We rent production equipment to contract electronics assemblers, and we want a dual-head benchtop soldering robot for our fleet, 200 a year. Customers solder panels that hold two identical boards, so each head works both boards at once, four irons in all. An operator must be able to reload one side while the other solders. The panels are 142 x 240 x 1.6 mm with two 3 mm tooling holes 180 mm apart, the boards repeat at 64 mm, and parts hang up to 20 mm below. Other jobs need pitches up to 100 mm. The irons must reach a joint from any side within a taught cycle, and the tips must be cleaned without a person.

Each side needs 300 x 300 mm of travel and 100 mm vertically, at 500 mm/s flat and 250 mm/s up and down. It carries 8 kg of fixture and work, and each head takes 2.5 kg of irons and tooling. Tips should return to a joint within 0.1 mm. Solder wire is 0.6 to 1.2 mm, fed at up to 40 mm/s. Everything, moving parts and plugged-in leads included, stays within a bench 1,250 mm wide and 900 mm deep. Keep it under 110 kg. Sites give us 220 V, and we allow 1,200 W, plus shop air at 0.5 to 0.7 MPa.

These machines get hard use: new operators every month, badly taught moves, solder spatter, rough plugging and unplugging. Either stop button must halt everything, and no head may drop when power goes. Stops and earthing follow IEC 60204-1, and whatever holds the boards must suit an ESD area to IEC 61340-5-1. We have an ordinary machine builder's shop with printing, welding, sheet metal, turning and milling, and suppliers for castings, mouldings, extrusions, forgings, circuit boards, springs and coatings.

## Design

## What the work asks of each axis

A head with its tooling is estimated at 10.5 kg, of which 4.5 kg moves vertically. A loaded table moves about 10 kg. Reaching 500 mm/s in 0.1 s takes 5 m/s², so 53 N for a head. Lifting takes 4.5 x 9.81 = 44 N before any acceleration. The other load case is the badly taught move: a head meeting its end stop, or the other head, at full speed. One head brings 1.3 J. Two that meet bring 2.6 J, which their two 3 mm noses can only stop at 0.44 kN or more; whether fenders, end pads and carriages stand such blows has to be worked out.

## Two heads on a 1,250 mm bench

| Choice | Taken | Alternative, and why it loses |
|---|---|---|
| Depth motion | A table under each head, fixed bridge | One wide table stops both heads at every reload |
| Heads | One beam, strokes sharing the middle | Separate strokes: heads 330 apart, 165 + 300 + 168.5 to the outermost feeder knob, so 1,267 mm wide |
| Base | Aluminium extrusions and sheet | A 25 mm cast-iron bed: 0.90 x 0.62 x 0.025 x 7,200 = 100 kg alone |
| X and Y drive | Toothed belt, 60 mm a turn | A 10 mm lead screw must turn at 3,000 rpm; the belt pulley needs 500 |

With shared strokes each head travels from 92 to 392 mm off centre, and the feeder knobs sweep 1,121 mm. Over the fixtures, with the irons facing forward, the heads need come no closer than about 348 mm, so both can solder together. The beds stand at x = -186 and 235.

The boards exchange head positions over a serial link, and a sensor 175 mm off centre checks each head's count. If that fails, rubber-nosed fenders meet at 330 mm between heads, 5 mm before the feeders would.

## Force available against force needed

| Axis | Motor | Holding / moving | Need |
|---|---|---|---|
| X, Y | 1.2 N m, 60 mm a turn | 126 / 63 N | 53 N plus friction |
| Z | 0.7 N m, 40 mm a turn | 110 / 55 N | 44 N weight |
| Swivel | 0.4 N m through 72/20 | 1.4 / 0.7 N m | about 0.5 N m with irons 64 mm apart: 2.5 kg at 70 mm, 42 rad/s²; wider pairs must turn more gently |

Moving values are half the holding torque. Z keeps 11 N for acceleration, 2.4 m/s², so before friction it reaches 250 mm/s in 0.1 s. That margin is thin. A balance spring will help, but the slide needs a brake too; the brake's 0.8 N m holds 126 N.

With 35 N in each X and Y belt span and no outer bearing, the load on the motor bearing at 63 N would depend on where the carriage stands: up to about 78 N near the idler and 126 N near the motor, against a permitted 75 N. A pull away from the motor could also slacken the short span. Each span is therefore set to 63 N, so that full pull slackens none, and the motor's shaft runs on past the pulley into a ball bearing, held by a 6 mm plate. The load rises to 126 + 2 x 28 = 182 N. The belt runs 22 mm from the motor's face and the bearing sits at 35 mm, so the motor should keep a third to a half, 61 to 91 N: to be tested.

X runs on two 15 mm profile rails 51 mm apart. With the head's weight taken at the shaft, 88 mm ahead of the blocks, the moment is 9.1 N m, or 89 N a block.

## Keeping spatter off the rails

The Y carrier passes under a fixed cover and rises past its edges to hold the table above, so solder lands on the cover. Miniature rails make the carrier's lower level 29 mm high, 1 mm under the cover's inner face. The 24 mm high blocks used on X would make it 37 mm. The X carriage likewise reaches round a cover on the beam.

## Reaching a joint, and cleaning

A 12 mm shaft turns 180 degrees each way in two ball bearings and carries a crossbar. The irons slide along it by hand, from 51 to 156 mm apart, and tilt 35 degrees each way. Each iron floats on a small rail with 4 mm of give. Its spring gives 1 to 3 N (0.48 N/mm, squeezed 2 to 6 mm), and the iron's weight adds about 2 N.

The swivel also solves the cleaner's position. Only 138 mm of base lies beside the right fixture, and a cleaner for two tips fills all of it. It therefore stands lengthways, and the head turns its pair a quarter to dip into it. Air jets clean the tips. The dross pan lifts out without tools.

A 16 mm knurled wheel at one turn a second feeds 50 mm of wire. The needle's 1.4 mm bore passes 1.2 mm wire.

The panel sits on two 3 mm pins in a pallet that seats one way round only. Below the boards, 25 mm stays free over the fixture's bolt heads.

## Pieces and processes at 200 a year

| Family | Material | Process | What it asks of the shape |
|---|---|---|---|
| Side profiles, columns, beam, beds, covers of beam and beds | aluminium 6063-T6 | extruded, sawn, machined | constant section; rail seats cut afterwards |
| Carriages, backplates, slides, iron mounts | aluminium 6061-T6 | milled, anodised | pocket corners a cutter can reach |
| Decks, tray, head covers, brackets, flags, end plates | steels DC01, S235, S355, DX51D; stainless 304 | laser, bent where needed, coated or passivated | one thickness per piece |
| Shafts, rods, bearing spacers | stainless 303 | turned or sawn from bar | round sections |
| Fixtures | phenolic laminate, antistatic grade | milled | flat plates |
| Feed wheels | steel C45 | turned, knurled, rim hardened | bites the wire without wearing smooth |
| Wire guides | acetal | turned | smooth bore |

A few hundred of each do not repay casting dies. Long profiles do repay extrusion dies, since one section brings ducts, slots and ledges along.

Motors, rails, belts, irons, stations, pendants, valves, drivers and supplies are bought.

## Leads that survive plugging

Each side has its own 24 V supply, motion board and drivers on the bottom tray. Three cables per head run through a chain to a plug-in junction box; the irons' leads share the chain and unplug at the station. Every plug on a board has its own series or pin count, so none fits the wrong header. Either stop button opens one safety relay: all drives go dead and both Z brakes close.

## Assembly and service

1. Bolt up the base. Dowel on the left column, then the beam with its rails and drives, then the right column.
2. Build each Y unit with its belt hung on the pulley before the motor goes up into the outer bearing. Lower the unit in, square it to the beam, ream bed and cross members together, and dowel them.
3. Fit stations and cleaners, then the heads, each built on its backplate.
4. Plug in the electrics from below, with the machine on trestles, and close the tray. It comes off again with the feet in place.

## Check against the brief

| Target | Verdict |
|---|---|
| 300 x 300 x 100 mm a side | Partly missed: met as travel for each side with the irons facing forward, but a pair turned as at the cleaner has its crossbar's end beside the iron station, so the head can go no further out than about 288 mm: 288 - 92 = 196 mm across; both heads cannot be at their inner ends together, and over the fixture the tips meet the boards after about 46 mm of the vertical stroke. The stations must move out of the turned bar's way, and we must ask the buyer whether shared inner ends will do |
| Reload one side while the other solders | Missed until the enclosures exist: each side has its own table and head, but no guard stands between them |
| 500 and 250 mm/s | To be tested; Z has 11 N to spare, and full pull on X or Y may still leave the motor's bearing up to 91 N against 75 N. Its share must first be calculated from the stiffness of the shaft and of the outer bearing's mount; above 75 N, X and Y need motors whose bearings permit it, since the outer bearing's plate already stands 1 mm from the pulley |
| 8 kg and 2.5 kg | To be tested at full speed |
| 0.1 mm at the tip | Missed. The bush's 0.04 mm play from side to side can become 0.15 mm at board height and 0.33 mm at the bottom of the stroke. A sprung bush must take up that play, though it drags. Its force has to be worked out: enough to outweigh the irons' tilting pull on the shaft, yet with a drag that fits in Z's 11 N. The tip's return is then to be tested |
| 1,250 x 900 mm | Met for the irons as drawn and without the enclosures, at 1,121 mm over the feeders and about 770 mm deep with leads; still open with them. An iron slid and tilted fully outward reaches about 1,230 mm, and could pass 1,250 mm part-way through a turn. The boards cannot see what is set by hand, so they keep every head whose pair is turned within 360 mm of centre. The widest setting reaches about 201 mm beside the shaft and less than 100 mm ahead of it, so 225 mm round: 360 + 22 + 225 = 607 mm, 18 mm inside the bench's edge. That limit does not keep a turned pair off its iron station, which starts 340 mm off centre and 74 mm behind the shaft: to swing clear of it, the widest setting needs the head within 340 - 213 - 22 = 105 mm. A closer limit, which still lets a pair reach the cleaner with the head at 286 mm, has to be worked out. The swing of the leads is to be tested |
| Shop air | To be tested; the regulator's range ends at 0.7 MPa, with nothing to spare, so its permitted inlet pressure must be confirmed |
| 110 kg | To be weighed; estimates run from 85 to 94 kg, which leaves 16 kg for the enclosures and balance springs |
| 220 V, 1,200 W | Missed at the worst moment: 4 x 200 W of irons plus 2 x 9 A x 24 V is 1,232 W before losses. The boards hold the axes until the irons are hot. From then on the heaters need a cap that keeps the whole within 1,200 W; whether the stations take one over their data leads is to be checked |
| Panel, 20 mm parts, pitch to 100 mm | Met: 25 mm, 156 mm; wider panels need their own pallet, and the widest their own fixture base |
| Any side; self-cleaning | Partly missed: a pair meets both boards only when it faces forward or back, and facing back it reaches only the rear half of the panel. Would the buyer accept this, or pay for a swivel on each iron? Cleaning to be tested |
| Wire of 0.6 to 1.2 mm at 40 mm/s | Speed met: 50 mm/s; feeding at both sizes to be tested |
| Stops, no drop, earthing | Partly missed: the brake holds 2.8 times the weight, but through a single belt, and nothing carries the slide if either fails; IEC 60204-1 to be tested |
| ESD | To be tested on the laminate, whose antistatic grade the model doesn't name yet. The lid's silicone foam pads press on the panel and need a dissipative grade; each table needs an earth lead, since its only path to earth is through greased rails |

Weak spots that stay open: there are no encoders, so a lost step shows only at a sensor. The axis motors need encoders, or a check at the home sensors before each panel, so that a loss spoils one panel at most. The rest must change too. If a Z belt broke, or its brake failed without power, the fall would bring 4.5 x 9.81 x 0.1 = 4.4 J, which a 3 mm bumper can only stop at 1.5 kN or more, at least five times the load for which its foot plate is sized. A balance spring must carry each slide's full 44 N; how it passes the swivel's drive and the leads under the head's cover has to be worked out. The outer feeders pass 82 mm outside the columns. There is no guard or fume extraction, so each site needs a risk assessment. Each side needs an enclosure with a fume port, a door that stops its drives, and screens toward the parked irons and the other side; how it clears the shared strokes within 1,250 mm has to be worked out.

The model that follows has no balance springs, enclosures, sprung bushes or earth leads to the tables; these, the grades of laminate and pads, the crash and bearing loads, the guard against lost steps, the stations' place, the cap on the heaters, the limit that keeps turned pairs off the stations and the buyer's answer on reach hold up its release.

design.py (build123d, millimetres) builds the pieces and their assembly, and ends with product, the parts list, where each made piece names the folder of its shop programs. Its other words: bodies: what moves as one, the first standing still; joins: how the copies of a body hold; joints: a tree, each at 0 in the pose drawn; stops: copies that meet at the end of a range; couples: gears, screws, belts and cables; springs: their two ends; cables: drawn only; order: each copy with the way it comes from, and how far; show: about six seconds of the product at work; carries: the load of its use; yearly: how many are made in a year; spec: the ratings, loads, sizes and flows of such a product; drives: what moves each axis; tools: tool points with their payload; tolerances: datums, sizes and fits that matter, by piece. Part 1 of 5:

FILE: design.py
"""Benchtop soldering robot with two heads, two tables and four irons."""

import math
from collections import defaultdict
from contextlib import contextmanager
from functools import partial
from itertools import product as combinations

from build123d import *


X, Y, Z = Vector(1, 0, 0), Vector(0, 1, 0), Vector(0, 0, 1)
LEFT, RIGHT = -1, 1
SIDES = (LEFT, RIGHT)
CUT = Mode.SUBTRACT


def pair(half, middle=0):
    return (middle - half, middle + half)


def row(count, pitch, middle=0):
    return tuple(middle + (k - (count - 1) / 2) * pitch for k in range(count))


def grid(*axes):
    """Every point that the given coordinates make; each is one number or several."""
    return list(combinations(*(a if isinstance(a, (tuple, list)) else (a,) for a in axes)))


# Screws: clearance holes, counterbores and coarse pitches
CLEAR = {3: 3.4, 4: 4.5, 5: 5.5, 6: 6.6, 8: 9}
COUNTERBORE = {3: 6.5, 4: 8, 5: 10, 6: 11}
SINK = {3: 3.5, 4: 4.5, 5: 5.5, 6: 7}
PITCH = {3: 0.5, 4: 0.7, 5: 0.8, 6: 1, 8: 1.25}
CLINCH_HOLE, STUD_D = {3: 4.2, 4: 5.4}, 4

# Dowels, ISO 2338: diameter and length. Their holes are reamed this much under or over
FRAME_DOWEL, HEAD_DOWEL, PALLET_DOWEL, WORK_DOWEL = (6, 16), (4, 12), (8, 40), (3, 10)
DOWEL_FIT, DOWEL_SLIDE = 0.02, 2  # the second dowel of a pair stands in a slot that is so much longer

# Stepper motors: NEMA 23 and NEMA 17 faces
NEMA23_HOLES, NEMA23_PILOT, NEMA23_FLANGE, NEMA23_SHAFT = pair(23.57), 38.1, 6, 8
NEMA17_HOLES, NEMA17_PILOT, NEMA17_SHAFT = pair(15.5), 22, 5

# Linear guides. Rail: width, height, hole pitch, screw, counterbore and its depth; block: length, width, top, underside
EG15 = dict(rail=(15, 12.5, 60, 4, 7.5, 5.3), block=(40, 34, 24, 4.5), holes=grid(0, pair(13), 24), screw=4, deep=6)
MGN15 = dict(rail=(15, 10, 40, 3, 6, 4.5), block=(42, 32, 16, 4), holes=grid(pair(10), pair(12.5), 16), screw=3, deep=4)
MGN12 = dict(rail=(12, 8, 25, 3, 6, 4.5), block=(34.7, 27, 13, 3), holes=grid(pair(7.5), pair(10), 13), screw=3, deep=3.5)
MGN9 = dict(rail=(9, 6.5, 20, 3, 6, 3.5), block=(29, 20, 10, 2), holes=grid(pair(5), pair(7.5), 10), screw=3, deep=3)

# Belt drives with 20 teeth; seat and motor: from the belt's middle to the tensioner's seat and the motor's face
HTD3 = dict(lead=60, wheel=18.4, back=1.4, wide=15, flange=24, hub=18, hub_way=1, bore=NEMA23_SHAFT, screw=4, centres=372, seat=16, motor=22, axle=25)
GT2 = dict(lead=40, wheel=12.2, back=0.8, wide=10, flange=16, hub=16, hub_way=-1, bore=NEMA23_SHAFT, screw=4, centres=190, seat=13, motor=13, axle=30)
GT2_NARROW = GT2 | dict(wide=6, hub=14, bore=NEMA17_SHAFT, screw=3, centres=47, motor=10)
PULLEY_TEETH, Z_IDLER_NOSE = 20, -7.5
TENSIONER_T, CLAMP_T = 6, 3
TENSIONER_SLOTS = grid(-22, pair(8))

# Bearings past the X and Y pulleys: outside, bore and width; then their plate, its screws and how deep these sink, and its posts on the beam
PULLEY_BEARING, BEARING_PLATE = (16, NEMA23_SHAFT + 0.06, 5), (54, 24, 6)
BEARING_PLATE_SCREWS, BEARING_PLATE_SINK = grid(pair(22), 0), 2
BEARING_POST = 2 * HTD3["seat"] - BEARING_PLATE[2]
BELT_DROP, CLAMP_LENGTH = 39, 54  # from a carriage's face to the belt's middle and the clamp's end
CLAMP_HOLES, CLAMP_SCREWS = pair(5), pair(11.5)
SENSOR_HOLES, SENSOR_BASE, FLAG_HALF = pair(10), 4, 9
FLAG_T, FLAG_REACH, FLAG_DROP, Y_FLAG_REACH, Y_FLAG_DROP, Y_FLAG_NOTCH = 1, 13, 15, 24, 23, (4, 8)

# End stops of X and Y: a pair of pads stands just beyond each end of the travel
END_PAD_SIZE, END_PAD_T = (16, 8), 6

# Base
HALF_WIDTH, DEPTH, DECK_Z, UNDER_Z, SHEET, BRACKET_T = 450, 620, 120, 16, 2, 3
DECK_FRONT, DECK_REAR, DECK_HALF = 52, 598, 418
DECK_UNDER, TRAY_Z = DECK_Z - SHEET, UNDER_Z - SHEET
SIDE_X, SIDE_HALF, SIDE_WALL, SIDE_END = 434, 16, 5, DEPTH - SHEET
BAR_W, BAR_H = 30, 25  # cross members and spine
BAR_Y = (DECK_FRONT + BAR_W / 2, DECK_REAR - BAR_W / 2)
BAR_BOLTS, BAR_BOLT_Z, SPINE_BOLT_Z = pair(7.5), 105, 99
DECK_LEDGE, LEDGE_GAP_Y, LEDGE_GAP = (6, 4), (54, 596), (60, 18, 5.5)  # carries the deck's outer edge between the cross members
SLOPE_FOOT, SLOPE_TOP, PLINTH = (0, 83), (34, DECK_Z), (12, 47)
FRONT_OUTLINE = [(DECK_FRONT, DECK_Z), SLOPE_TOP, SLOPE_FOOT, (0, PLINTH[1]), PLINTH, (PLINTH[0], UNDER_Z)]
FRONT_WALL, END_T = 3, 1.5
FRONT_HALF = HALF_WIDTH - END_T
FRONT_PORTS = [(6, 75), (6, 53), (18, 22), (46, 113)]
FRONT_BOLTS, FRONT_BOLT_Z = (-345, -69, 69, 345), 110
SLOPE_MIDDLE = (Vector(0, *SLOPE_FOOT) + Vector(0, *SLOPE_TOP)) / 2
SLOPE_OUT = X.cross(Vector(0, *SLOPE_TOP) - Vector(0, *SLOPE_FOOT)).normalized()
BUTTON_X, STOP_X = row(5, 46, 138), 392
FEET = grid(pair(SIDE_X), (95, 590))
TRAY_SIDE_Y, TRAY_END_X, TRAY_END_Y = row(3, 175, 315), (-300, 0, 300), (33, 606)
DECK_SCREW_X = (110, 315)
REAR_SCREW_Z, REAR_Z = (27, 105), 62

# Electrics on the tray and the rear panel, for the right side
SUPPLY_AT, SUPPLY_HOLES = (95, 400), grid(pair(25), pair(75))
DRIVER_AT, DRIVER_HOLES = grid(360, (170, 300, 430)), grid(0, pair(56))
FEED_DRIVER_AT, R_DRIVER_AT, FEED_DRIVER_HOLES = grid(215, (290, 400)), grid(282, 345), grid(0, pair(40))
FUSES_AT, FUSES_HOLES, FUSES_H = (110, 256), grid(pair(35), 0), 22
BOARD_AT, BOARD_SIZE, BOARD_CORNER, BOARD_HOLES, BOARD_Z = (140, 160), (160, 100, 1.6), 2, grid((-75, 0, 75), pair(45)), TRAY_Z + 8
BOARD_PLUGS = {"power": (-59, 43), "brake": (-48, 42), "valve": (-38, 42), "beam": (-26, 42), "head": (-12, 42), "axes": (24, 42), "feeds": (48, 42),
               "buttons": (-50, -42), "table": (-34, -42), "stop": (-22, -42), "link": (-12, -42), "pendant": (22, -42), "station": (50, -42)}
RELAY_AT, RELAY_HOLES = (0, 250), grid(0, pair(52))
FILTER_AT, FILTER_HOLES = (-60, 545), grid(pair(36), 0)
TERMINAL_AT, TERMINAL_HOLES = (50, 545), grid(pair(26), 0)
MANIFOLD_AT, MANIFOLD_HOLES, MANIFOLD_H = (12, 465), grid(0, pair(20)), 22
EARTH_AT, PANEL_EARTH, DECK_EARTH, FRAME_EARTH = (0, 580), (-75, 50), (393, 530), (40, 101)
INLET_X, INLET_HOLES, CORD_SHIFT, CORD_PLUG = -120, grid(0, pair(20)), 10, 48
FAN_X, FAN_HOLES = 110, grid(pair(25), pair(25))
REGULATOR_X, REGULATOR_HOLES, AIR_HOLE = -20, grid(pair(18), 28), (25, 78)
DATA_X, SOCKET_AT, DSUB_HOLES, DSUB_WINDOW, GROMMET_HOLE = 300, (170, 64), pair(12.5), (11, 19, 3), 10
HEAD_SOCKET_X = 362

# Y units
BED_X = {LEFT: -186, RIGHT: 235}
TABLE_Y = {LEFT: 202, RIGHT: 180}
Y_HOME, Y_TRAVEL = 180, 300
Y_MIDDLE = Y_HOME + Y_TRAVEL / 2
BED_FRONT, BED_LENGTH, BED_HALF, BED_FLOOR, Y_COVER_H = 55, 540, 55, 5, 33
BED_BOLTS, BED_DOWELS = grid(pair(20), BAR_Y), grid(0, BAR_Y)
RAIL_SHOULDER = (2, 1.5)  # width and height of the ridge that lines up the first rail of a pair
BED_PORTS, Y_COVER_PORTS = grid(pair(42), 4), grid(pair(51.5), 30)
Y_RAIL_X, Y_RAIL_LENGTH, Y_RAIL_SCREWS, Y_BLOCKS = pair(28), 430, row(6, 80, Y_MIDDLE), pair(28)
Y_MOTOR_Y, POST_D, SPACER_LENGTH = 520, 10, 38
Y_SLOT, DECK_SLOT_X = (22, 340), (-11, 17)  # the deck's is wider, over the clamp plate
Y_STOPS, Y_STOP_SIZE, Y_STOP_SCREWS, Y_STOP_SINK = grid(0, pair(215, Y_MIDDLE)), (38, 16, 24), grid(pair(9), 0), 8.5
Y_END_PADS = pair(9)
Y_DRIVE_HOLES = [(x, Y_MOTOR_Y + y) for x, y in grid(NEMA23_HOLES, NEMA23_HOLES)]
Y_DRIVE_HOLES += [(v, Y_MOTOR_Y - HTD3["centres"] + u) for u, v in TENSIONER_SLOTS]
Y_DRIVE_HOLES += [(x, Y_MOTOR_Y + y) for x, y in BEARING_PLATE_SCREWS]
Y_SENSOR_HOLES = [(v - Y_FLAG_REACH, Y_HOME) for v in SENSOR_HOLES]
CARRIER_Z, CARRIER_T, RISER_H = DECK_Z + BED_FLOOR + MGN15["block"][2], 8, 14
CARRIER_SCREWS = [(x + v, y + u, CARRIER_T) for x, y in grid(Y_RAIL_X, Y_BLOCKS) for u, v, _ in MGN15["holes"]]
TABLE_SIZE, TABLE_SCREWS, TABLE_PITCH = (150, 200, 10), grid(pair(64), pair(38)), 25
TABLE_DOWEL_Y = pair(90)

# Fixtures
FIXTURE_SHIFT = {LEFT: -6, RIGHT: -6 - TABLE_PITCH}
FIXTURE_W, FIXTURE_L, FIXTURE_T = 216, 340, 10
FIXTURE_BOLTS = grid(pair(TABLE_PITCH, 6), pair(3 * TABLE_PITCH), FIXTURE_T)
POST_H, CORNER, CORNER_WALL, CORNER_H, LEDGE_H, CORNER_SINK, HINGE_SINK = 15, 42, 12, 18, 7, 7, 1
CORNER_POSTS = [(-33, -6), (-6, -33)]
CORNERS = [Pos(x * FIXTURE_W / 2, y * FIXTURE_L / 2) * Rot(0, 0, 90 * k) for k, (x, y) in enumerate([(1, 1), (-1, 1), (-1, -1), (1, -1)])]
PALLET_W, PALLET_L, PALLET_T, LID_T = 191.6, 315.6, 11, 3
NEST_PITCH, NEST_Y, WORK_SIZE, NEST_DEEP = 64, 0, (142, 240, 1.6), 3.1
NESTS = pair(NEST_PITCH / 2)
CORNER_R, CORNER_LEAD_IN = 5.5, 1.5
PALLET_PINS, WORK_PINS = grid(-82, (-80, 100)), grid(-66.5, (-100, 80))  # off centre, so that pallet and panel seat one way round only
RELIEF_Y, RELIEF_SIZE, FINGER_NOTCH, LID_NOTCH_Y = pair(63), (59, 110), 24, -22
LID_PADS, LID_PAD_SIZE, LATCH_PLAY = grid(pair(66.5), pair(45)), (8, 24, 2), 0.1
HINGE_X, HINGE_Y, HINGE_T, HINGE_TOP, HINGE_UNDER = 89, pair(62), 7, (-38, -23, 23, 38), pair(10)
HINGE_PIN, LATCH_PIN = (10.5, 0, HINGE_T / 2), (1.5, 0, -2.5)
LATCH_Y, LONG_WINDOW = 25, (-23, -77)
LATCH_SCREWS = grid(-PALLET_W / 2, pair(9, LATCH_Y), 5)

# Bridge
COLUMN_W, COLUMN_WALL, COLUMN_FRONT, COLUMN_REAR = 28, 10, 494, 590
COLUMN_X, COLUMN_Y = HALF_WIDTH + COLUMN_W / 2, (COLUMN_FRONT + COLUMN_REAR) / 2
COLUMN_BOLTS, COLUMN_DUCT = grid((516, 559), (25, 105)), (559, 64)
COLUMN_DOWELS, BEAM_DOWELS = grid(536, (25, 105)), grid(8, pair(24))
BEAM_DUCT, X_MOTOR_DUCT = (566, 542), (568, 510)
CAP_SCREWS = grid(-9, (520, 547))
BEAM_Y, BEAM_Z, BEAM_HALF, BEAM_BACK, BEAM_LIP = 528, 510, 46, 62, -22  # y = 0 of the beam is the seat of its rails
BEAM_TOP = BEAM_Z + BEAM_HALF
BEAM_WEB, BEAM_PORTS = (31, 37), grid((8, 54), pair(37))
X_RAIL_Z, X_RAIL_LENGTH, X_RAIL_SCREWS, X_BLOCKS = pair(25.5), 890, row(14, 60), pair(30)
X_MOTOR_X, X_CLAMP_X, MOTOR_WINDOW, PULLEY_HOLE = 414, 22, 60, 26
X_HOME, X_TRAVEL, X_SENSOR_Y = 392, 300, 541
X_ZONE, HEADS_APART, FENDER_D, BUMPER_T = 175, 330, 8, 3  # the edge of the zone that both heads use, and where their fenders meet
X_COVER_HALF, X_COVER_T, X_COVER_SCREW_X, X_COVER_SCREW_Z = 479, 4, 471, pair(18.5)
STOP_HALF, STOP_STEP, BUMPER_Y, X_END_PADS = 34, 10, 500, pair(23, BEAM_Z)
STOP_T = BEAM_Y - COLUMN_FRONT
STOP_SCREWS = grid(pair(6, -16) + pair(6, 16), STOP_STEP, pair(39))
CARRIAGE_Y, CARRIAGE_T, CARRIAGE_DEEP = BEAM_Y - EG15["block"][2], 8, 18
CARRIAGE_SCREWS = [(x, -CARRIAGE_T, z + v) for x, z in grid(X_BLOCKS, X_RAIL_Z) for _, v, _ in EG15["holes"]]
HEAD_BOLTS, HEAD_DOWELS = grid(pair(43), pair(44)), grid(-8, pair(44))
CHAIN_Y, CHAIN_T, CHAIN_W, CHAIN_END, CHAIN_ANCHOR, CHAIN_SCREWS = 573, 18, 34, 34, 325, (5, 13)
CHAIN_HOLE_X, CHAIN_HOLE_Y, CHAIN_SLOT = 358, 571, (54, 11)
CHAIN_HEAD_X, CHAIN_LOOP = 22, 115  # the moving end lies outboard of the head's middle, the loop's centre inboard

# Heads: x from the head's middle
HEAD_X = {LEFT: -250, RIGHT: 294}
HEAD_HALF, PLATE_Y, PLATE_T, PLATE_TOP = 51, 476, 10, 720
PLATE_BACK = PLATE_Y + PLATE_T
COVER_FRONT, COVER_REAR, COVER_BOTTOM, COVER_STEP, COVER_TOP, COVER_T, COVER_R = 375, 552, 460, 612, 726, 1.2, 11
COVER_SCREW_Y, COVER_SCREW_Z = PLATE_Y + PLATE_T / 2, (476, 545)
SHELF_Z, LIP_Z, SHELF_SCREWS = 660, 579, grid(pair(20), 643)
JUNCTION_Z, JUNCTION_SIZE, JUNCTION_HOLES, JUNCTION_PITCH, JUNCTION_PLUG = 612, (50, 24, 22), grid(0, pair(17)), 16, 24
Z_BELT_X, Z_MOTOR_Z, Z_RAIL_X, Z_RAIL_Z, Z_RAIL_LENGTH, Z_BLOCKS = -21, 694, 7, 563, 180, pair(17.5)
Z_MOUNT_T, Z_MOUNT_SCREWS, Z_TAKE_UP = 6, grid(38, pair(18)), 4
Z_RAIL_SCREWS = row(7, 25, Z_RAIL_Z)
SLIDE_Z, Z_HOME, Z_TRAVEL = 581, 612, 100
Z_STOP_Z, Z_STOP_SIZE, Z_STOP_SCREWS = 658, (22, 23, 8), grid(pair(6), 0)
SLIDE_Y, SLIDE_T, SLIDE_SINK = PLATE_Y - MGN12["block"][2], 10, 5
SLIDE_SCREWS = [(Z_RAIL_X + v, -SLIDE_T, z + u) for z in Z_BLOCKS for u, v, _ in MGN12["holes"]]
SLIDE_EDGE = Z_BELT_X + GT2["wheel"] / 2
Z_CLAMP_AT, Z_CLAMP_SCREWS = (PLATE_Y - GT2["seat"] - SLIDE_Y, 17.5), pair(7.5)
Z_CLAMP_TEETH, Z_CLAMP_GROOVE = row(6, 2), (1.2, 0.8)  # take the teeth of a GT2 belt
Z_FLAG_AT, SENSOR_DUCT = (24, -17.5), (38, 695)
Z_SENSOR_AT = (Z_FLAG_AT[0] + FLAG_REACH, Z_HOME + Z_FLAG_AT[1])
FOOT_Z, FOOT_T, FOOT_SCREWS, BUSH_D, HOUSING_SCREWS = 466, 10, pair(20), 16, grid(0, pair(17))
SHAFT_D, SHAFT_X, SHAFT_Y, SHAFT_LENGTH, HOLDER_Z, HOLDER_H, HOLDER_SCREWS = 12, 22, 416, 252, 9, 32, pair(8.5)
HOLDER_REACH, HOLDER_NOSE, SLIT = SLIDE_Y - SLIDE_T - SHAFT_Y, 13, 1.5

# R drives, which turn the Z shafts: origin on the shaft's axis, on top of its holder
JOURNAL_D, BEARING_D, BEARING_T, BEARING_BORE, FLANGE_D, FLANGE_T = 10, 19, 5, 18.98, 21, 1  # flanged ball bearings F6800, in one N7 bore
SPACER_D, BEARING_SPACER, WHEEL_SPACER = 12.5, 24.2, 5
R_TEETH, R_WHEEL_D, R_WHEEL_T, R_WHEEL_H = 72, 45.3, 8, 16
CLAMP_GAP = 1  # the shaft ends this far inside the wheel, so that its end screw clamps the stack
JOURNAL_LENGTH = 2 * BEARING_T + BEARING_SPACER + WHEEL_SPACER + R_WHEEL_H - CLAMP_GAP
R_PLATE_SCREWS, R_SENSOR_Y, R_SENSOR_Z, R_FLAG_R = grid(pair(8.5), 26), 34, 23, 25

# Feeders: origin on the spool bracket's face, level with the wheels
WING_Y, WING_Z, WING_REACH, WING_SCREWS, WING_SLOTS = 468, 640, 110, pair(16), row(3, 24)
FEEDER_X, FEEDER_Z = {"inner": 110, "outer": 116}, 582
FEEDER_HALF, FEEDER_DEEP, FEEDER_BOTTOM, FEEDER_TOP, FEEDER_BACK = 31, 45, -28, 52, 7
WHEEL_R, WHEEL_T, WIRE_Y, WHEEL_SCREW_Y = 8, 5, -35.5, -16
LEVER_PIVOT, LEVER_Y, LEVER_T, KNOB_Z, KNOB_TIP = 30, -24, 8, 2, 21
LEVER_BORE, GUIDE_STEM, OUTLET_H, OUTLET_NOSE = 6, 6, 22, 19
GUIDE_SCREWS = grid(0, (FEEDER_BOTTOM + 3, FEEDER_TOP - 3))
KNOB_Y = LEVER_Y - LEVER_T / 2
FEEDER_COVER_T, FEEDER_COVER_SCREW = 1, (-20, 38)
FEED_MOTOR_HOLES = [(x - WHEEL_R, z) for x, z in grid(NEMA17_HOLES, NEMA17_HOLES)]
BRACKET_SCREWS = grid(pair(27), [WING_Z - FEEDER_Z + z for z in WING_SLOTS[1:]])
SPOOL_Z, SPOOL_PIN, KEEPER_D, KEEPER_T = 125, 60, 12, 5
LEVER_POST = -LEVER_Y - FEEDER_BACK + LEVER_T + 0.2

# Crossbars and irons: origin at the tilt pivot, on the slider's face
BAR_DROP, BAR_AHEAD, BAR_LENGTH, BAR_SHIFT, ROD_D, ROD_DROP, PLAY = 182, 14, 200, 4, 5, 27, 0.1
HUB_HALF, HUB_TOP, HUB_NOSE, SLIDER_HALF, SLIDER_FACE, LINK_T = 11.5, 12, 17, 14, 18, 8
HUB_SHAFT_SCREW, HUB_BAR_SCREW = (HUB_HALF, 11.5, 0), (0, -BAR_AHEAD - 11.5, HUB_TOP)
FIRST_IRON = {LEFT: -35, RIGHT: -26}
TILT, TILT_R, TILT_RANGE, TILT_T, DIAL_R, DIAL_RIM, DIAL_SINK = 8, 10, 35, 6, 17.5, 2, 1
IRON_X, IRON_Y, IRON_D, IRON_TOP, IRON_TIP = -6, -30, 16, -12, -178
GRIP_Z, GRIP_H, GRIP_X, GRIP_SCREWS = -54, 24, (-25, 11), pair(12.5, IRON_X)
GRIP_BACK, GRIP_SINK, CAP_FACE, BARREL_D = -TILT_T - MGN9["block"][2], 10.5, -43, 15
GRIP_BLOCK_SCREWS = [(IRON_X + v, IRON_Y, u) for u, v, _ in MGN9["holes"]]
BUFFER_TRAVEL, BUFFER_RAIL_Z, GUIDE_AT, LUG_Z = 4, -50, (-20.5, -23), (-24, -18)
RING_Z, RING_T, ARM_X, ARM_D, ARM_Z = -84, 5, 27, 4, (-137, -66)
KNUCKLE_D, KNUCKLE_ENDS, NEEDLE_LINK_T = 8, (-6, 8), 3
KNUCKLE_Z, NEEDLE_LINK, LINK_ANGLE, NEEDLE_ANGLE, NEEDLE_BACK = -131, 20, 22, 50, 20
NEEDLE_SWING = 25  # forward, so that each feed tube passes well in front of the next iron's hot barrel

# Coil springs
BUFFER_SPRING = dict(wire=0.5, outer=5, active_coils=14, free_length=20, fitted_length=LUG_Z[0] - GRIP_Z - GRIP_H / 2, ends="closed")
PINCH_SPRING = dict(wire=0.7, outer=5, active_coils=5, free_length=11, fitted_length=8.5, ends="closed")

# Stations, cleaners and pendants
STATION_X, STATION_Y, STATION_SIZE = 393, 490, (106, 138, 277)
STATION_PLUG_X, STATION_PLUG_Z = 12, (228, 262)
STATION_SCREWS, BRACKET_BOLT_Z, EAR_SCREWS = grid(pair(30, STATION_X), 315), (330, 400), grid(529, (312, 410))
CLEANER_AT, CLEANER_W, CLEANER_L, CLEANER_H, CLEANER_T = (381, 405), 78, 138, 68, 1.5
PAN_X, CLEANER_WINDOW = -8.5, (48, 126, 4)
PAN_SIZE, PAN_T, PAN_LIP, PAN_SIDES = (45, 123, 46), 1, 10, (60, 30)  # the tall side faces the nozzles
HOOD_SCREWS, TROUGH_SCREWS, CLEANER_DUCTS = grid(0, pair(CLEANER_L / 2 + 7.5)), grid(24, pair(56)), grid(24, pair(10))
HOSE_Y, HOSE_Z, HOSE_R, HOSE_RUN = NESTS, 32, 33, {LEFT: [6], RIGHT: []}
HOSE_DRIFT, TIP_DIP = {LEFT: 5, RIGHT: -14}, 11  # each nozzle is aimed at a tip that dips so far into the hood
TIP_INBOARD = 3  # of the window's middle, so that the end link's screws clear the station
PENDANT_AT = {LEFT: Pos(-354, 78, DECK_Z) * Rot(0, 0, 8), RIGHT: Pos(361, 42, DECK_Z) * Rot(0, 0, -5)}
PENDANT_OUTLINE = [(-38, 0), (38, 0), (38, 112), (54, 142), (52, 240), (-52, 240), (-54, 142), (-38, 112)]
PENDANT_SPLIT, PENDANT_H, PLUG_Z = 12, 30, 15
PENDANT_KEYS = grid(row(4, 15.5), row(7, 15.5, 84)) + grid(row(3, 21), 152)

# Free loops of the irons' leads and feed tubes, from left to right, and of the pendants' leads
IRON_LEADS = [[(-336, 452, 535), (-391, 430, 495), (-407, 400, 450), (-364, 368, 412), (-332, 356, 412)],
              [(-330, 448, 533), (-386, 425, 495), (-402, 395, 452), (-360, 364, 418), (-276, 356, 420)],
              [(374, 452, 530), (418, 420, 462), (437, 388, 424), (394, 364, 416), (324, 355, 432), (294, 354, 420)],
              [(380, 448, 528), (423, 416, 458), (438, 382, 418), (398, 358, 411), (366, 354, 411)]]
FEED_TUBES = [[(-372, 420, 463), (-380, 376, 385), (-350, 336, 355), (-274, 308, 372), (-218, 304, 352), (-210, 312, 310), (-230, 324, 280)],
              [(-131, 400, 441), (-83, 335, 391), (-35, 280, 369), (-72, 250, 343), (-132, 280, 311)],
              [(191, 432, 471), (242, 470, 401), (243, 465, 336), (146, 420, 301), (158, 340, 295)],
              [(406, 392, 434), (368, 305, 396), (298, 255, 388), (257, 254, 357), (246, 280, 315), (263, 312, 286)]]
PENDANT_LEADS = {LEFT: [(-349, -8, 108), (-360, -16, 40), (-372, 14, 4), (-446, 52, 4), (-461, 98, 40)],
                 RIGHT: [(361, -26, 108), (371, -26, 40), (400, -20, 4), (480, 14, 26), (466, 44, 90), (460, 104, 84)]}


# Features that the pieces share

def frame(origin, z=Z, x=None):
    return Plane(origin, x_dir=x, z_dir=z).location


def block(x, y, z, mode=Mode.ADD):
    """A box between two values on each axis."""
    with Locations((min(x), min(y), min(z))):
        Box(*(abs(b - a) for a, b in (x, y, z)), align=Align.MIN, mode=mode)


def bosses(points, way, d, length, mode=Mode.ADD):
    with Locations(*(frame(p, way) for p in points)):
        Cylinder(d / 2, length, align=(Align.CENTER, Align.CENTER, Align.MIN), mode=mode)


def holes(points, way, d, depth):
    bosses(points, way, d, depth, CUT)


def counterbores(points, way, screw, depth, sink=None):
    holes(points, way, CLEAR[screw], depth)
    holes(points, way, COUNTERBORE[screw], sink or SINK[screw])


def tight(dowel):
    return round(dowel[0] - DOWEL_FIT, 2)


def free(dowel):
    return round(dowel[0] + DOWEL_FIT, 2)


def hole_and_slot(plane, centres, dowel, depth):
    """Locates a piece on two dowels that stand in line along the plane's y."""
    holes(on(plane, centres[:1]), -plane.z_dir, free(dowel), depth)
    slots(plane, centres[1:], dowel[0] + DOWEL_SLIDE, free(dowel), depth, 90)


def pads(plane, centres, width, height, radius, amount, mode=Mode.ADD):
    with BuildSketch(plane) as outline:
        with Locations(*centres):
            RectangleRounded(width, height, radius)
    extrude(outline.sketch, amount, mode=mode)


def pockets(plane, centres, width, height, radius, depth):
    pads(plane, centres, width, height, radius, -depth, CUT)


def slots(plane, centres, length, width, depth, angle=0):
    with BuildSketch(plane) as outline:
        with Locations(*centres):
            SlotOverall(length, width, rotation=angle)
    extrude(outline.sketch, -depth, mode=CUT)


def profile(plane, corners, length, voids=(), radius=0, mode=Mode.ADD):
    """One section, less its voids, along the plane's normal."""
    with BuildSketch(plane) as section:
        Polygon(*corners, align=None)
        for void in voids:
            Polygon(*void, align=None, mode=CUT)
        if radius:
            fillet(section.vertices(), radius)
    extrude(section.sketch, length, dir=plane.z_dir, mode=mode)


def oblong(u, v):
    return [(u[0], v[0]), (u[1], v[0]), (u[1], v[1]), (u[0], v[1])]


def both_halves(half):
    return [*half, *((-u, v) for u, v in reversed(half))]


def turned(corners):
    """A piece of revolution about z, from its (radius, z) corners."""
    with BuildSketch(Plane.XZ) as section:
        Polygon(*corners, align=None)
    revolve(section.sketch, Axis.Z)


def folded(plane, corners, thickness, radius, length):
    """Sheet that follows the corners, lies to their left, and is bent to the inside radius."""
    line = [Vector(c) for c in corners]
    ways = [(b - a).normalized() for a, b in zip(line, line[1:])]
    turns = list(zip([ways[0], *ways], [*ways, ways[-1]]))
    other = [p + Z.cross(a + b) * (thickness / (1 + a.dot(b))) for p, (a, b) in zip(line, turns)]
    with BuildSketch(plane) as section:
        Polygon(*line, *reversed(other), align=None)
        for p, q, (a, b) in list(zip(line, other, turns))[1:-1]:
            outside, inside = (p, q) if a.cross(b).Z > 0 else (q, p)
            fillet(section.vertices().sort_by_distance(inside)[0], radius)
            fillet(section.vertices().sort_by_distance(outside)[0], radius + thickness)
    extrude(section.sketch, length, dir=plane.z_dir)


def hexagon(z, across, height, mode=Mode.ADD):
    with BuildSketch(level(z)) as outline:
        RegularPolygon(across / 2, 6, major_radius=False)
    extrude(outline.sketch, height, mode=mode)


def flutes(radius, z, height):
    """The straight knurl of a grip."""
    with BuildSketch(level(z)) as outline:
        with PolarLocations(radius, 20):
            Rectangle(0.6, 0.6, rotation=45)
    extrude(outline.sketch, height, mode=CUT)


def level(z):
    """The plane of x and y at a height; it looks up."""
    return Plane.XY.offset(z)


def front(y):
    """The plane of x and z at a depth; it looks forward."""
    return Plane.XZ.offset(-y)


def flank(x):
    """The plane of y and z; it looks to the right."""
    return Plane.YZ.offset(x)


def on(plane, points):
    return [plane.from_local_coords(tuple(p)) for p in points]


def about(centres, points):
    return [(a + u, b + v) for a, b in centres for u, v in points]


def sided(points):
    return [(side * x, y) for side in SIDES for x, y in points]


# Base

def make_side_profile_right():
    half = SIDE_HALF
    t_slot = [(4, DECK_Z), (4, 118), (7, 118), (7, 114), (-7, 114), (-7, 118), (-4, 118), (-4, DECK_Z)]
    reach, under = -half - DECK_LEDGE[0], DECK_UNDER - DECK_LEDGE[1]
    ledge = [(-half, DECK_UNDER), (reach, DECK_UNDER), (reach, under), (-half, under)]
    outline = [(-half, UNDER_Z), (half, UNDER_Z), (half, DECK_Z), *t_slot, (-half, DECK_Z), *ledge]
    with BuildPart() as side:
        profile(front(SIDE_END), outline, SIDE_END - DECK_FRONT, [oblong(pair(half - SIDE_WALL), (34, 97))], 0.5)
        counterbores(grid(half, [y + v for y in BAR_Y for v in BAR_BOLTS], BAR_BOLT_Z), -X, 6, 2 * half)
        holes(on(flank(half), COLUMN_BOLTS), -X, CLEAR[8], 2 * half)
        holes(on(flank(half), COLUMN_DOWELS), -X, tight(FRAME_DOWEL), 10)
        pads(flank(reach), grid(LEDGE_GAP_Y, (DECK_UNDER + under) / 2), *LEDGE_GAP, DECK_LEDGE[0], CUT)
        holes(on(flank(half), [COLUMN_DUCT]), -X, 22, 2 * half)
        pockets(flank(half), [SOCKET_AT], *DSUB_WINDOW, SIDE_WALL)  # D-sub 9
        holes(on(flank(-half), [SOCKET_AT]), X, 16, SIDE_WALL)
        holes(on(flank(half), about([SOCKET_AT], grid(0, DSUB_HOLES))), -X, 3, SIDE_WALL)
        holes(grid(0, SIDE_END, REAR_SCREW_Z), -Y, 5, 12)
        holes([(0, y, UNDER_Z) for x, y in FEET if x > 0], Z, 8, 18)
        holes(grid(0, TRAY_SIDE_Y, UNDER_Z), Z, 4, 10)
    return side.part


def make_side_profile_left():
    with BuildPart() as side:
        mirror(make_side_profile_right(), Plane.YZ)
    return side.part


def make_cross_member():
    with BuildPart() as bar:
        block(pair(DECK_HALF), pair(BAR_W / 2), (-BAR_H, 0))
        for side in SIDES:
            holes(grid(side * DECK_HALF, BAR_BOLTS, BAR_BOLT_Z - DECK_UNDER), X * -side, 6, 14)
            holes([(BED_X[side] + x, 0, 0) for x, _ in BED_BOLTS[::2]], -Z, 5, 12)
            holes([(BED_X[side], 0, 0)], -Z, tight(FRAME_DOWEL), 11)
            holes([(side * x, 0, 0) for x in DECK_SCREW_X], -Z, 4, 9)
        holes(grid(FRONT_BOLTS, BAR_W / 2, FRONT_BOLT_Z - DECK_UNDER), -Y, CLEAR[5], BAR_W)
        holes([(0, BAR_W / 2, SPINE_BOLT_Z - DECK_UNDER)], -Y, CLEAR[6], BAR_W)
        holes([(FRAME_EARTH[0], -BAR_W / 2, FRAME_EARTH[1] - DECK_UNDER)], Y, 4, 10)
    return bar.part


def make_spine():  # carries the deck's seam
    half = (BAR_Y[1] - BAR_Y[0] - BAR_W) / 2
    with BuildPart() as bar:
        block(pair(BAR_W / 2), pair(half), (-BAR_H, 0))
        for end in SIDES:
            holes([(0, end * half, SPINE_BOLT_Z - DECK_UNDER)], Y * -end, 6, 14)
    return bar.part


def make_front_profile():
    inside = [(40, UNDER_Z), (40, 21), (23, 21), (23, 27), (15, 27), (15, 50), (11, 50), (11, 58), (3, 58), (3, 70), (11, 70), (11, 79), (3, 79)]
    slope = [tuple(Vector(0, *p) - SLOPE_OUT * FRONT_WALL + SLOPE_OUT.cross(X) * run)[1:] for p, run in ((SLOPE_FOOT, 1.2), (SLOPE_TOP, -1.3))]
    flange = [(41, slope[1][1]), (41, 105), (DECK_FRONT, 105)]
    with BuildPart() as nose:
        profile(flank(-FRONT_HALF), FRONT_OUTLINE + inside + slope + flange, 2 * FRONT_HALF, radius=0.5)
        for side in SIDES:
            holes([SLOPE_MIDDLE + X * side * x for x in BUTTON_X], -SLOPE_OUT, 19.5, FRONT_WALL + 1)
            holes([SLOPE_MIDDLE + X * side * STOP_X], -SLOPE_OUT, 22.5, FRONT_WALL + 1)
            holes(on(flank(side * FRONT_HALF), FRONT_PORTS), X * -side, 4, 10)
        holes(grid(FRONT_BOLTS, DECK_FRONT, FRONT_BOLT_Z), -Y, 5, 11)
        holes(grid(TRAY_END_X, TRAY_END_Y[0], UNDER_Z), Z, 4, 5)
    return nose.part


def make_front_cap():
    with BuildPart() as cap:
        profile(flank(-END_T / 2), [*FRONT_OUTLINE, (DECK_FRONT, UNDER_Z)], END_T, radius=1)
        holes(on(flank(END_T / 2), FRONT_PORTS), -X, CLEAR[4], END_T)
    return cap.part


def deck(side):
    bed, cleaner, top = [(BED_X[side], 0)], [(side * CLEANER_AT[0], CLEANER_AT[1])], level(SHEET)
    with BuildPart() as panel:
        block((side * 0.3, side * (DECK_HALF - 0.3)), (DECK_FRONT + 0.3, DECK_REAR - 0.3), (0, SHEET))
        pockets(top, [(BED_X[side] + sum(DECK_SLOT_X) / 2, Y_MIDDLE)], DECK_SLOT_X[1] - DECK_SLOT_X[0], Y_SLOT[1], 6, SHEET)
        holes(on(top, about(bed, BED_DOWELS)), -Z, CLEAR[FRAME_DOWEL[0]], SHEET)
        holes(on(top, about(bed, BED_BOLTS)), -Z, CLEAR[5], SHEET)
        holes(on(top, about(bed, Y_DRIVE_HOLES) + [(side * x, BAR_Y[1]) for x in DECK_SCREW_X]), -Z, CLEAR[4], SHEET)
        holes(on(top, about(bed, Y_SENSOR_HOLES)), -Z, CLEAR[3], SHEET)
        holes(on(top, about(cleaner, [(side * x, y) for x, y in HOOD_SCREWS + TROUGH_SCREWS])), -Z, CLINCH_HOLE[3], SHEET)
        holes(on(top, about(cleaner, [(side * x, y) for x, y in CLEANER_DUCTS])), -Z, GROMMET_HOLE, SHEET)
        holes([(side * DECK_EARTH[0], DECK_EARTH[1], 0)], Z, STUD_D, SHEET)
    return panel.part


def make_deck_left():
    return deck(LEFT)


def make_deck_right():
    return deck(RIGHT)


def make_rear_panel():
    face, lip = front(-SHEET), DECK_REAR - DEPTH
    with BuildPart() as panel:
        folded(flank(0.5 - DECK_HALF), [(lip, UNDER_Z), (0, UNDER_Z), (0, DECK_Z), (lip, DECK_Z)], SHEET, SHEET, 2 * DECK_HALF - 1)
        pads(front(0), [(0, (UNDER_Z + DECK_Z) / 2)], 2 * HALF_WIDTH, 93, 2, SHEET)
        holes(on(face, grid(pair(SIDE_X), REAR_SCREW_Z)), Y, CLEAR[5], SHEET)
        pockets(face, [(INLET_X, REAR_Z)], 48, 28, 1, SHEET)  # IEC 60320 C14 inlet with switch and fuse
        holes(on(face, about([(INLET_X, REAR_Z)], INLET_HOLES)), Y, CLINCH_HOLE[3], SHEET)
        holes(on(face, sided(grid((DATA_X, HEAD_SOCKET_X), REAR_Z))), Y, 16.2, SHEET)  # GX16 and M16 circular connectors
        holes(on(face, [AIR_HOLE]), Y, GROMMET_HOLE, SHEET)
        holes(on(face, [PANEL_EARTH]), Y, STUD_D, SHEET)
        holes(on(face, about([(FAN_X, REAR_Z)], FAN_HOLES)), Y, CLEAR[4], SHEET)
        holes(on(face, about([(REGULATOR_X, REAR_Z)], REGULATOR_HOLES)), Y, CLINCH_HOLE[4], SHEET)
        slots(face, grid(FAN_X, row(6, 8, REAR_Z)), 40, 5, SHEET)
        holes(grid(TRAY_END_X, TRAY_END_Y[1] - DEPTH, UNDER_Z), Z, CLINCH_HOLE[4], SHEET)
    return panel.part


TRAY_UNITS = {"Axis driver": (sided(DRIVER_AT), DRIVER_HOLES), "Feed driver": (sided(FEED_DRIVER_AT), FEED_DRIVER_HOLES),
              "R driver": (sided(R_DRIVER_AT), FEED_DRIVER_HOLES), "Fuse block": (sided([FUSES_AT]), FUSES_HOLES),
              "Safety relay": ([RELAY_AT], RELAY_HOLES), "Mains filter": ([FILTER_AT], FILTER_HOLES),
              "Terminal block": ([TERMINAL_AT], TERMINAL_HOLES), "Air manifold": ([MANIFOLD_AT], MANIFOLD_HOLES)}


def make_tray():  # bottom cover, which carries the electrics
    top = level(SHEET)
    with BuildPart() as tray:
        profile(level(0), oblong(pair(HALF_WIDTH - END_T), (PLINTH[0] + 2, SIDE_END)), SHEET, radius=2)
        pockets(top, FEET, 44, 36, 4, SHEET)  # it comes off with the feet in place
        holes(on(top, grid(TRAY_END_X, TRAY_END_Y) + grid(pair(SIDE_X), TRAY_SIDE_Y) + about(sided([SUPPLY_AT]), SUPPLY_HOLES)), -Z, CLEAR[4], SHEET)
        holes(on(top, about(sided([BOARD_AT]), BOARD_HOLES)), -Z, CLINCH_HOLE[3], SHEET)
        for centres, pattern in TRAY_UNITS.values():
            holes(on(top, about(centres, pattern)), -Z, CLINCH_HOLE[3], SHEET)
        holes(on(top, [EARTH_AT]), -Z, STUD_D, SHEET)
        slots(top, sided(grid(row(8, 10, 270), 110)), 50, 4, SHEET, 90)
    return tray.part


# Belt drives

def make_belt_clamp():
    pad = HTD3["wheel"] / 2
    with BuildPart() as clamp:
        block(pair(10), (-6, 8), (0, CLAMP_LENGTH))
        block(pair(10), (8, pad), (BELT_DROP - 15, CLAMP_LENGTH))
        slots(front(pad - 1.2), grid(row(6, 3), BELT_DROP), 17.5, 2, 1.2, 90)  # take the teeth of an HTD 3M belt
        holes(grid(0, pad, [BELT_DROP + w for w in CLAMP_SCREWS]), -Y, 3, 7)
        holes(grid(CLAMP_HOLES, 0, 0), Z, 4, 11)
        holes(grid(CLAMP_HOLES, 0, CLAMP_LENGTH), -Z, 3, 7)
    return clamp.part


def make_clamp_plate():
    with BuildPart() as plate:
        pads(level(0), [(0, 0)], 20, 2 * CLAMP_SCREWS[1] + 8, 2, CLAMP_T)
        holes(grid(0, CLAMP_SCREWS, 0), Z, CLEAR[3], CLAMP_T)
    return plate.part


def make_z_clamp_plate():
    """It seats on the slide at both sides of the belt, which it holds by the teeth and cannot crush."""
    (width, deep), half = Z_CLAMP_GROOVE, Z_CLAMP_SCREWS[1] + 3.5
    with BuildPart() as plate:
        block(pair(11), pair(half), (0, CLAMP_T))
        for x in Z_CLAMP_TEETH:
            block(pair(width / 2, x), pair(half), (0, deep), CUT)
        holes(grid(0, Z_CLAMP_SCREWS, 0), Z, CLEAR[3], CLAMP_T)
    return plate.part


def make_tensioner():
    with BuildPart() as plate:
        pads(level(0), [(-11, 0)], 42, 28, 2, TENSIONER_T)
        slots(level(TENSIONER_T), TENSIONER_SLOTS, 11, CLEAR[4], TENSIONER_T)
        holes([(0, 0, 0)], Z, 5, TENSIONER_T)
    return plate.part


def sleeve(d, bore, length):
    with BuildPart() as tube:
        bosses([(0, 0, 0)], Z, d, length)
        chamfer(tube.edges().filter_by(GeomType.CIRCLE), 0.4)
        holes([(0, 0, 0)], Z, bore, length)
    return tube.part


def make_spacer():
    return sleeve(POST_D, CLEAR[4], SPACER_LENGTH)


def make_bearing_plate():  # holds the free end of a motor's shaft, past the pulley
    length, width, thick = BEARING_PLATE
    with BuildPart() as plate:
        pads(level(0), [(0, 0)], length, width, 4, thick)
        holes([(0, 0, 0)], Z, PULLEY_BEARING[0] - 0.02, thick)
        counterbores(on(level(thick), BEARING_PLATE_SCREWS), -Z, 4, thick, BEARING_PLATE_SINK)
    return plate.part


def make_bearing_post():
    return sleeve(POST_D, CLEAR[4], BEARING_POST)


def flag(reach, drop):
    with BuildPart() as vane:
        folded(flank(-FLAG_HALF), [(-4, 0), (reach - FLAG_T / 2, 0), (reach - FLAG_T / 2, -drop)], FLAG_T, FLAG_T, 2 * FLAG_HALF)
        holes(grid(CLAMP_HOLES, 0, 0), Z, CLEAR[3], FLAG_T)
    return vane.part


def make_home_flag():
    return flag(FLAG_REACH, FLAG_DROP)


def make_y_home_flag():
    """Its notch clears the motor's spacer while the rear pads are squeezed."""
    deep, start = Y_FLAG_NOTCH
    with BuildPart() as vane:
        add(flag(Y_FLAG_REACH, Y_FLAG_DROP))
        block((-FLAG_HALF, deep - FLAG_HALF), (start, Y_FLAG_REACH + FLAG_T), (-Y_FLAG_DROP, FLAG_T), CUT)
    return vane.part


# Y units

def make_y_bed():
    floor = level(BED_FLOOR)
    with BuildPart() as bed:
        half = [(BED_HALF, 0), (BED_HALF, 19.5), (52, 19.5), (52, 8.5), (37, 8.5), (37, BED_FLOOR)]
        profile(front(BED_FRONT + BED_LENGTH), both_halves(half), BED_LENGTH, radius=0.5)
        pockets(floor, [(0, Y_MIDDLE)], *Y_SLOT, 6, BED_FLOOR)
        edge, (wide, high) = Y_RAIL_X[1] + MGN15["rail"][0] / 2, RAIL_SHOULDER
        profile(front(BED_FRONT + BED_LENGTH), oblong((edge, edge + wide + 1), (BED_FLOOR - 1, BED_FLOOR + high)), BED_LENGTH, radius=0.5)
        holes(on(floor, BED_DOWELS), -Z, tight(FRAME_DOWEL), BED_FLOOR)
        holes(on(floor, BED_BOLTS), -Z, CLEAR[5], BED_FLOOR)
        holes(on(floor, Y_DRIVE_HOLES + about(Y_STOPS, Y_STOP_SCREWS)), -Z, 4, BED_FLOOR)
        holes(on(floor, grid(Y_RAIL_X, Y_RAIL_SCREWS) + Y_SENSOR_HOLES), -Z, 3, BED_FLOOR)
        holes(on(front(BED_FRONT), BED_PORTS), Y, 4, 10)
        holes(on(front(BED_FRONT + BED_LENGTH), BED_PORTS), -Y, 4, 10)
    return bed.part


def make_y_stop():  # carries two pads at the carrier's height
    width, length, height = Y_STOP_SIZE
    with BuildPart() as stop:
        pads(level(0), [(0, 0)], width, length, 2, height)
        counterbores(on(level(height), Y_STOP_SCREWS), -Z, 4, height, Y_STOP_SINK)
    return stop.part


def make_y_cover():
    with BuildPart() as cover:
        half = [(48, Y_COVER_H - 3), (48, Y_COVER_H - 6), (BED_HALF, Y_COVER_H - 6), (BED_HALF, Y_COVER_H)]
        profile(front(BED_LENGTH), both_halves(half), BED_LENGTH, radius=0.8)
        holes(on(front(0), Y_COVER_PORTS), Y, 3, 9)
        holes(on(front(BED_LENGTH), Y_COVER_PORTS), -Y, 3, 9)
    return cover.part


def make_y_end_plate():
    with BuildPart() as plate:
        pads(front(0), [(0, Y_COVER_H / 2)], 2 * BED_HALF, Y_COVER_H, 1, END_T)
        holes(on(front(0), BED_PORTS), -Y, CLEAR[4], END_T)
        holes(on(front(0), Y_COVER_PORTS), -Y, CLEAR[3], END_T)
    return plate.part


def make_y_carrier():  # its wings pass under the cover's edges
    with BuildPart() as carrier:
        half = [(70, 0), (70, RISER_H), (58, RISER_H), (58, 5), (46, 5), (46, CARRIER_T)]
        profile(front(50), both_halves(half), 100)
        counterbores(CARRIER_SCREWS, -Z, 3, CARRIER_T)
        counterbores(grid(0, CLAMP_HOLES, CARRIER_T), -Z, 4, CARRIER_T)
        holes(on(level(RISER_H), TABLE_SCREWS), -Z, 4, 10)
    return carrier.part


def make_table():
    width, length, thick = TABLE_SIZE
    with BuildPart() as table:
        pads(level(0), [(0, 0)], width, length, 4, thick)
        counterbores(on(level(thick), TABLE_SCREWS), -Z, 4, thick)
        holes(grid(row(5, TABLE_PITCH), row(7, TABLE_PITCH), thick), -Z, 5, thick)
        holes(grid(0, TABLE_DOWEL_Y, thick), -Z, tight(FRAME_DOWEL), thick)
    return table.part


# Fixtures

def make_fixture_base():
    with BuildPart() as base:
        with BuildSketch() as outline:
            Rectangle(FIXTURE_W, FIXTURE_L)
            with Locations(*grid(0, pair(FIXTURE_L / 2))):
                Rectangle(58, 40, mode=CUT)
            with Locations(*grid(pair(FIXTURE_W / 2), 0)):
                Rectangle(36, 125, mode=CUT)
            fillet(outline.vertices(), 6)
        extrude(amount=FIXTURE_T)
        holes(FIXTURE_BOLTS, -Z, CLEAR[5], FIXTURE_T)
        holes(on(level(0), PALLET_PINS), Z, tight(PALLET_DOWEL), FIXTURE_T)
        for shift in FIXTURE_SHIFT.values():
            hole_and_slot(level(FIXTURE_T), grid(-shift, TABLE_DOWEL_Y), FRAME_DOWEL, FIXTURE_T)
        holes([(corner * Pos(post)).position for corner in CORNERS for post in CORNER_POSTS], Z, 4, FIXTURE_T)
    return base.part


def make_fixture_post():
    return sleeve(POST_D, CLEAR[4], POST_H)


def make_corner_block():
    with BuildPart() as corner:
        pads(level(0), [(-CORNER / 2, -CORNER / 2)], CORNER, CORNER, 5, CORNER_H)
        pockets(level(CORNER_H), [(-CORNER_WALL - CORNER / 2,) * 2], CORNER, CORNER, CORNER_R, CORNER_H - LEDGE_H)
        rim = corner.edges().group_by(Axis.Z)[-1]
        chamfer([edge for edge in rim if max(edge.center().X, edge.center().Y) < 0.1 - CORNER_WALL], CORNER_LEAD_IN)
        counterbores(on(level(CORNER_H), CORNER_POSTS), -Z, 4, CORNER_H, CORNER_SINK)
    return corner.part


def make_pallet():
    top = level(PALLET_T)
    with BuildPart() as pallet:
        pads(level(0), [(0, 0)], PALLET_W, PALLET_L, 6, PALLET_T)
        pockets(top, [(0, NEST_Y)], WORK_SIZE[0] + 0.6, WORK_SIZE[1] + 0.6, 5.5, NEST_DEEP)
        pockets(top, grid(NESTS, RELIEF_Y), *RELIEF_SIZE, 5.5, PALLET_T)
        pockets(top, grid(NESTS, pair(WORK_SIZE[1] / 2, NEST_Y)), FINGER_NOTCH, 40, 5.5, PALLET_T)  # a finger gets under the panel
        pockets(top, [(-PALLET_W / 2, LID_NOTCH_Y)], FINGER_NOTCH, 40, 5.5, PALLET_T)  # and under the lid
        hole_and_slot(top, PALLET_PINS, PALLET_DOWEL, PALLET_T)
        holes(on(top, WORK_PINS), -Z, tight(WORK_DOWEL), PALLET_T)
        pockets(top, grid(HINGE_X + 8, HINGE_Y), 30, 100, 5.5, HINGE_T)
        counterbores([(HINGE_X, y + v, 0) for y in HINGE_Y for v in HINGE_UNDER], Z, 3, PALLET_T, HINGE_SINK)
        holes(LATCH_SCREWS, X, 3, 9)
    return pallet.part

def make_fixture_lid():
    top, nests = level(LID_T), grid(NESTS, NEST_Y)
    with BuildPart() as lid:
        pads(level(0), [(0, 0)], PALLET_W, PALLET_L, 6, LID_T)
        pockets(top, about(nests, [(-17, 94)]), 28, 40, 3.5, LID_T)
        pockets(top, about(nests, [(15, 69)]), 29, 64, 3.5, LID_T)
        pockets(top, about(nests, [LONG_WINDOW]), 11, 78, 3.5, LID_T)
        pockets(top, about(nests, [(-6, -128)]), 54, 11, 3.5, 2)
        pockets(top, about(nests, [(-7, 46)]), 10, 10, 3.5, 2)
        holes([(HINGE_X, y + v, LID_T) for y in HINGE_Y for v in HINGE_TOP], -Z, CLEAR[3], LID_T)
        holes(grid(pair(86), pair(148), LID_T) + grid(pair(80), pair(132), LID_T), -Z, CLEAR[4], LID_T)
    return lid.part


# Bridge

def make_column_right():
    half = COLUMN_W / 2
    grooves = [p for y in (542, 507) for p in ((-half, y + 1.5), (1.5 - half, y + 1.5), (1.5 - half, y - 1.5), (-half, y - 1.5))]
    voids = [oblong((COLUMN_WALL - half, half - 4), y) for y in ((502, 530), (542, 576))]
    with BuildPart() as column:
        profile(level(UNDER_Z), oblong(pair(half), (COLUMN_FRONT, COLUMN_REAR)) + grooves, BEAM_TOP - UNDER_Z, voids, 0.5)
        holes(on(flank(-half), COLUMN_BOLTS), X, 8, 10)
        for centres in (COLUMN_DOWELS, about([(BEAM_Y, BEAM_Z)], BEAM_DOWELS)):
            hole_and_slot(flank(COLUMN_WALL - half), centres, FRAME_DOWEL, COLUMN_WALL)
        holes(on(flank(-half), [COLUMN_DUCT, BEAM_DUCT]), X, 19.5, 10)
        holes(on(flank(-half), [X_MOTOR_DUCT]), X, 12.5, 10)
        holes(on(flank(half), about([(BEAM_Y, BEAM_Z)], BEAM_PORTS)), -X, CLEAR[6], COLUMN_W)
        holes([(X_COVER_SCREW_X - COLUMN_X, COLUMN_FRONT, BEAM_Z + z) for z in X_COVER_SCREW_Z], Y, 4, 8)
        holes(grid(0, COLUMN_REAR, BRACKET_BOLT_Z), -Y, 4, 14)
        holes(on(level(BEAM_TOP), CAP_SCREWS), -Z, 4, 10)
    return column.part


def make_column_left():
    with BuildPart() as column:
        mirror(make_column_right(), Plane.YZ)
    return column.part


def make_column_cap():
    with BuildPart() as cap:
        pads(level(-END_T / 2), [(0, 0)], COLUMN_W, COLUMN_REAR - COLUMN_FRONT, 1, END_T)
        holes([(x, y - COLUMN_Y, -END_T / 2) for x, y in CAP_SCREWS], Z, CLEAR[4], END_T)
    return cap.part


def make_beam():
    near, far = BEAM_WEB
    upper = [(BEAM_BACK, BEAM_HALF), (BEAM_LIP, BEAM_HALF), (BEAM_LIP, 43.5), (0, 43.5), (0, 17), (near, 17)]
    duct = [(59, 31), (49, 31), (49, 43), (far, 43)]
    outline, duct = ([*half, *((y, -z) for y, z in reversed(half))] for half in (upper, duct))
    motors = sided([(X_MOTOR_X, 0)])
    with BuildPart() as beam:
        profile(flank(-HALF_WIDTH), outline, 2 * HALF_WIDTH, [duct, oblong((16, near), (20.5, 43)), oblong((16, near), (-43, -20.5))], 0.5)
        edge, (wide, high) = X_RAIL_Z[0] - EG15["rail"][0] / 2, RAIL_SHOULDER
        profile(flank(-HALF_WIDTH), oblong((-high, 1), (edge - wide, edge)), 2 * HALF_WIDTH, radius=0.5)
        holes([(x, 0, z) for x, _, z in STOP_SCREWS], Y, 3, 8)
        pockets(front(55), motors, MOTOR_WINDOW, MOTOR_WINDOW, 5.5, 7)
        holes(on(front(far), motors), -Y, NEMA23_PILOT + 0.4, 2)
        holes(on(front(far), motors), -Y, PULLEY_HOLE, far - near)
        holes(on(front(far), about(motors, grid(NEMA23_HOLES, NEMA23_HOLES))), -Y, 4, far - near)
        holes(on(front(near), sided(about([(X_MOTOR_X - HTD3["centres"], 0)], TENSIONER_SLOTS))), Y, 4, far - near)
        holes(on(front(near), about(motors, BEARING_PLATE_SCREWS)), Y, 4, far - near)
        holes(grid(X_RAIL_SCREWS, 0, X_RAIL_Z), Y, 4, 12)
        top = level(BEAM_HALF)
        holes(on(top, sided(grid((X_ZONE, X_HOME), [X_SENSOR_Y - BEAM_Y + v for v in SENSOR_HOLES]))), -Z, 3, 8)
        holes(on(top, sided([(CHAIN_ANCHOR - u, CHAIN_Y - BEAM_Y) for u in CHAIN_SCREWS])), -Z, 3, 3)
        slots(top, sided([(CHAIN_HOLE_X, CHAIN_HOLE_Y - BEAM_Y)]), *CHAIN_SLOT, 3)
        for side in SIDES:
            holes(on(flank(side * HALF_WIDTH), BEAM_PORTS), X * -side, 6, 16)
            holes(on(flank(side * HALF_WIDTH), BEAM_DOWELS), X * -side, tight(FRAME_DOWEL), 10)
    return beam.part


def make_beam_cover():
    with BuildPart() as cover:
        section = [(0, -38.5), (0, 38.5), (-2, 38.5), (-X_COVER_T, 25), (-X_COVER_T, -25), (-2, -38.5)]
        profile(flank(-X_COVER_HALF), section, 2 * X_COVER_HALF, radius=0.8)
        with Locations(front(-X_COVER_T)):
            with Locations(*grid(row(3, X_COVER_SCREW_X), X_COVER_SCREW_Z)):
                CounterSinkHole(CLEAR[4] / 2, 4.5, counter_sink_angle=90)
    return cover.part


def make_centre_stop():  # bridges the rails, ends each carriage's stroke and carries the cover's middle
    with BuildPart() as stop:
        span = STOP_T - EG15["rail"][1] - 1
        upper = [(12, 13), (0, 13), (0, 33), (STOP_STEP, 33), (STOP_STEP, 42.5), (STOP_T, 42.5), (STOP_T, 35.5), (span, 35.5)]
        profile(flank(-STOP_HALF), [*upper, *((y, -z) for y, z in reversed(upper))], 2 * STOP_HALF)  # the fenders pass through its channel
        pockets(front(0), [(0, 0)], 54, 24, 5.5, STOP_T)  # a key and a spring balance reach both tensioners
        holes(STOP_SCREWS, Y, CLEAR[3], STOP_T)
        holes(grid(0, 0, X_COVER_SCREW_Z), Y, 4, 10)
    return stop.part


def make_fender():  # the two meet behind the beam's cover, 5 before the inner feeders would
    with BuildPart() as rod:
        add(round_bar(FENDER_D, HEADS_APART / 2 - HEAD_HALF - BUMPER_T))
        holes([(0, 0, 0)], Z, 4, 11)
    return rod.part
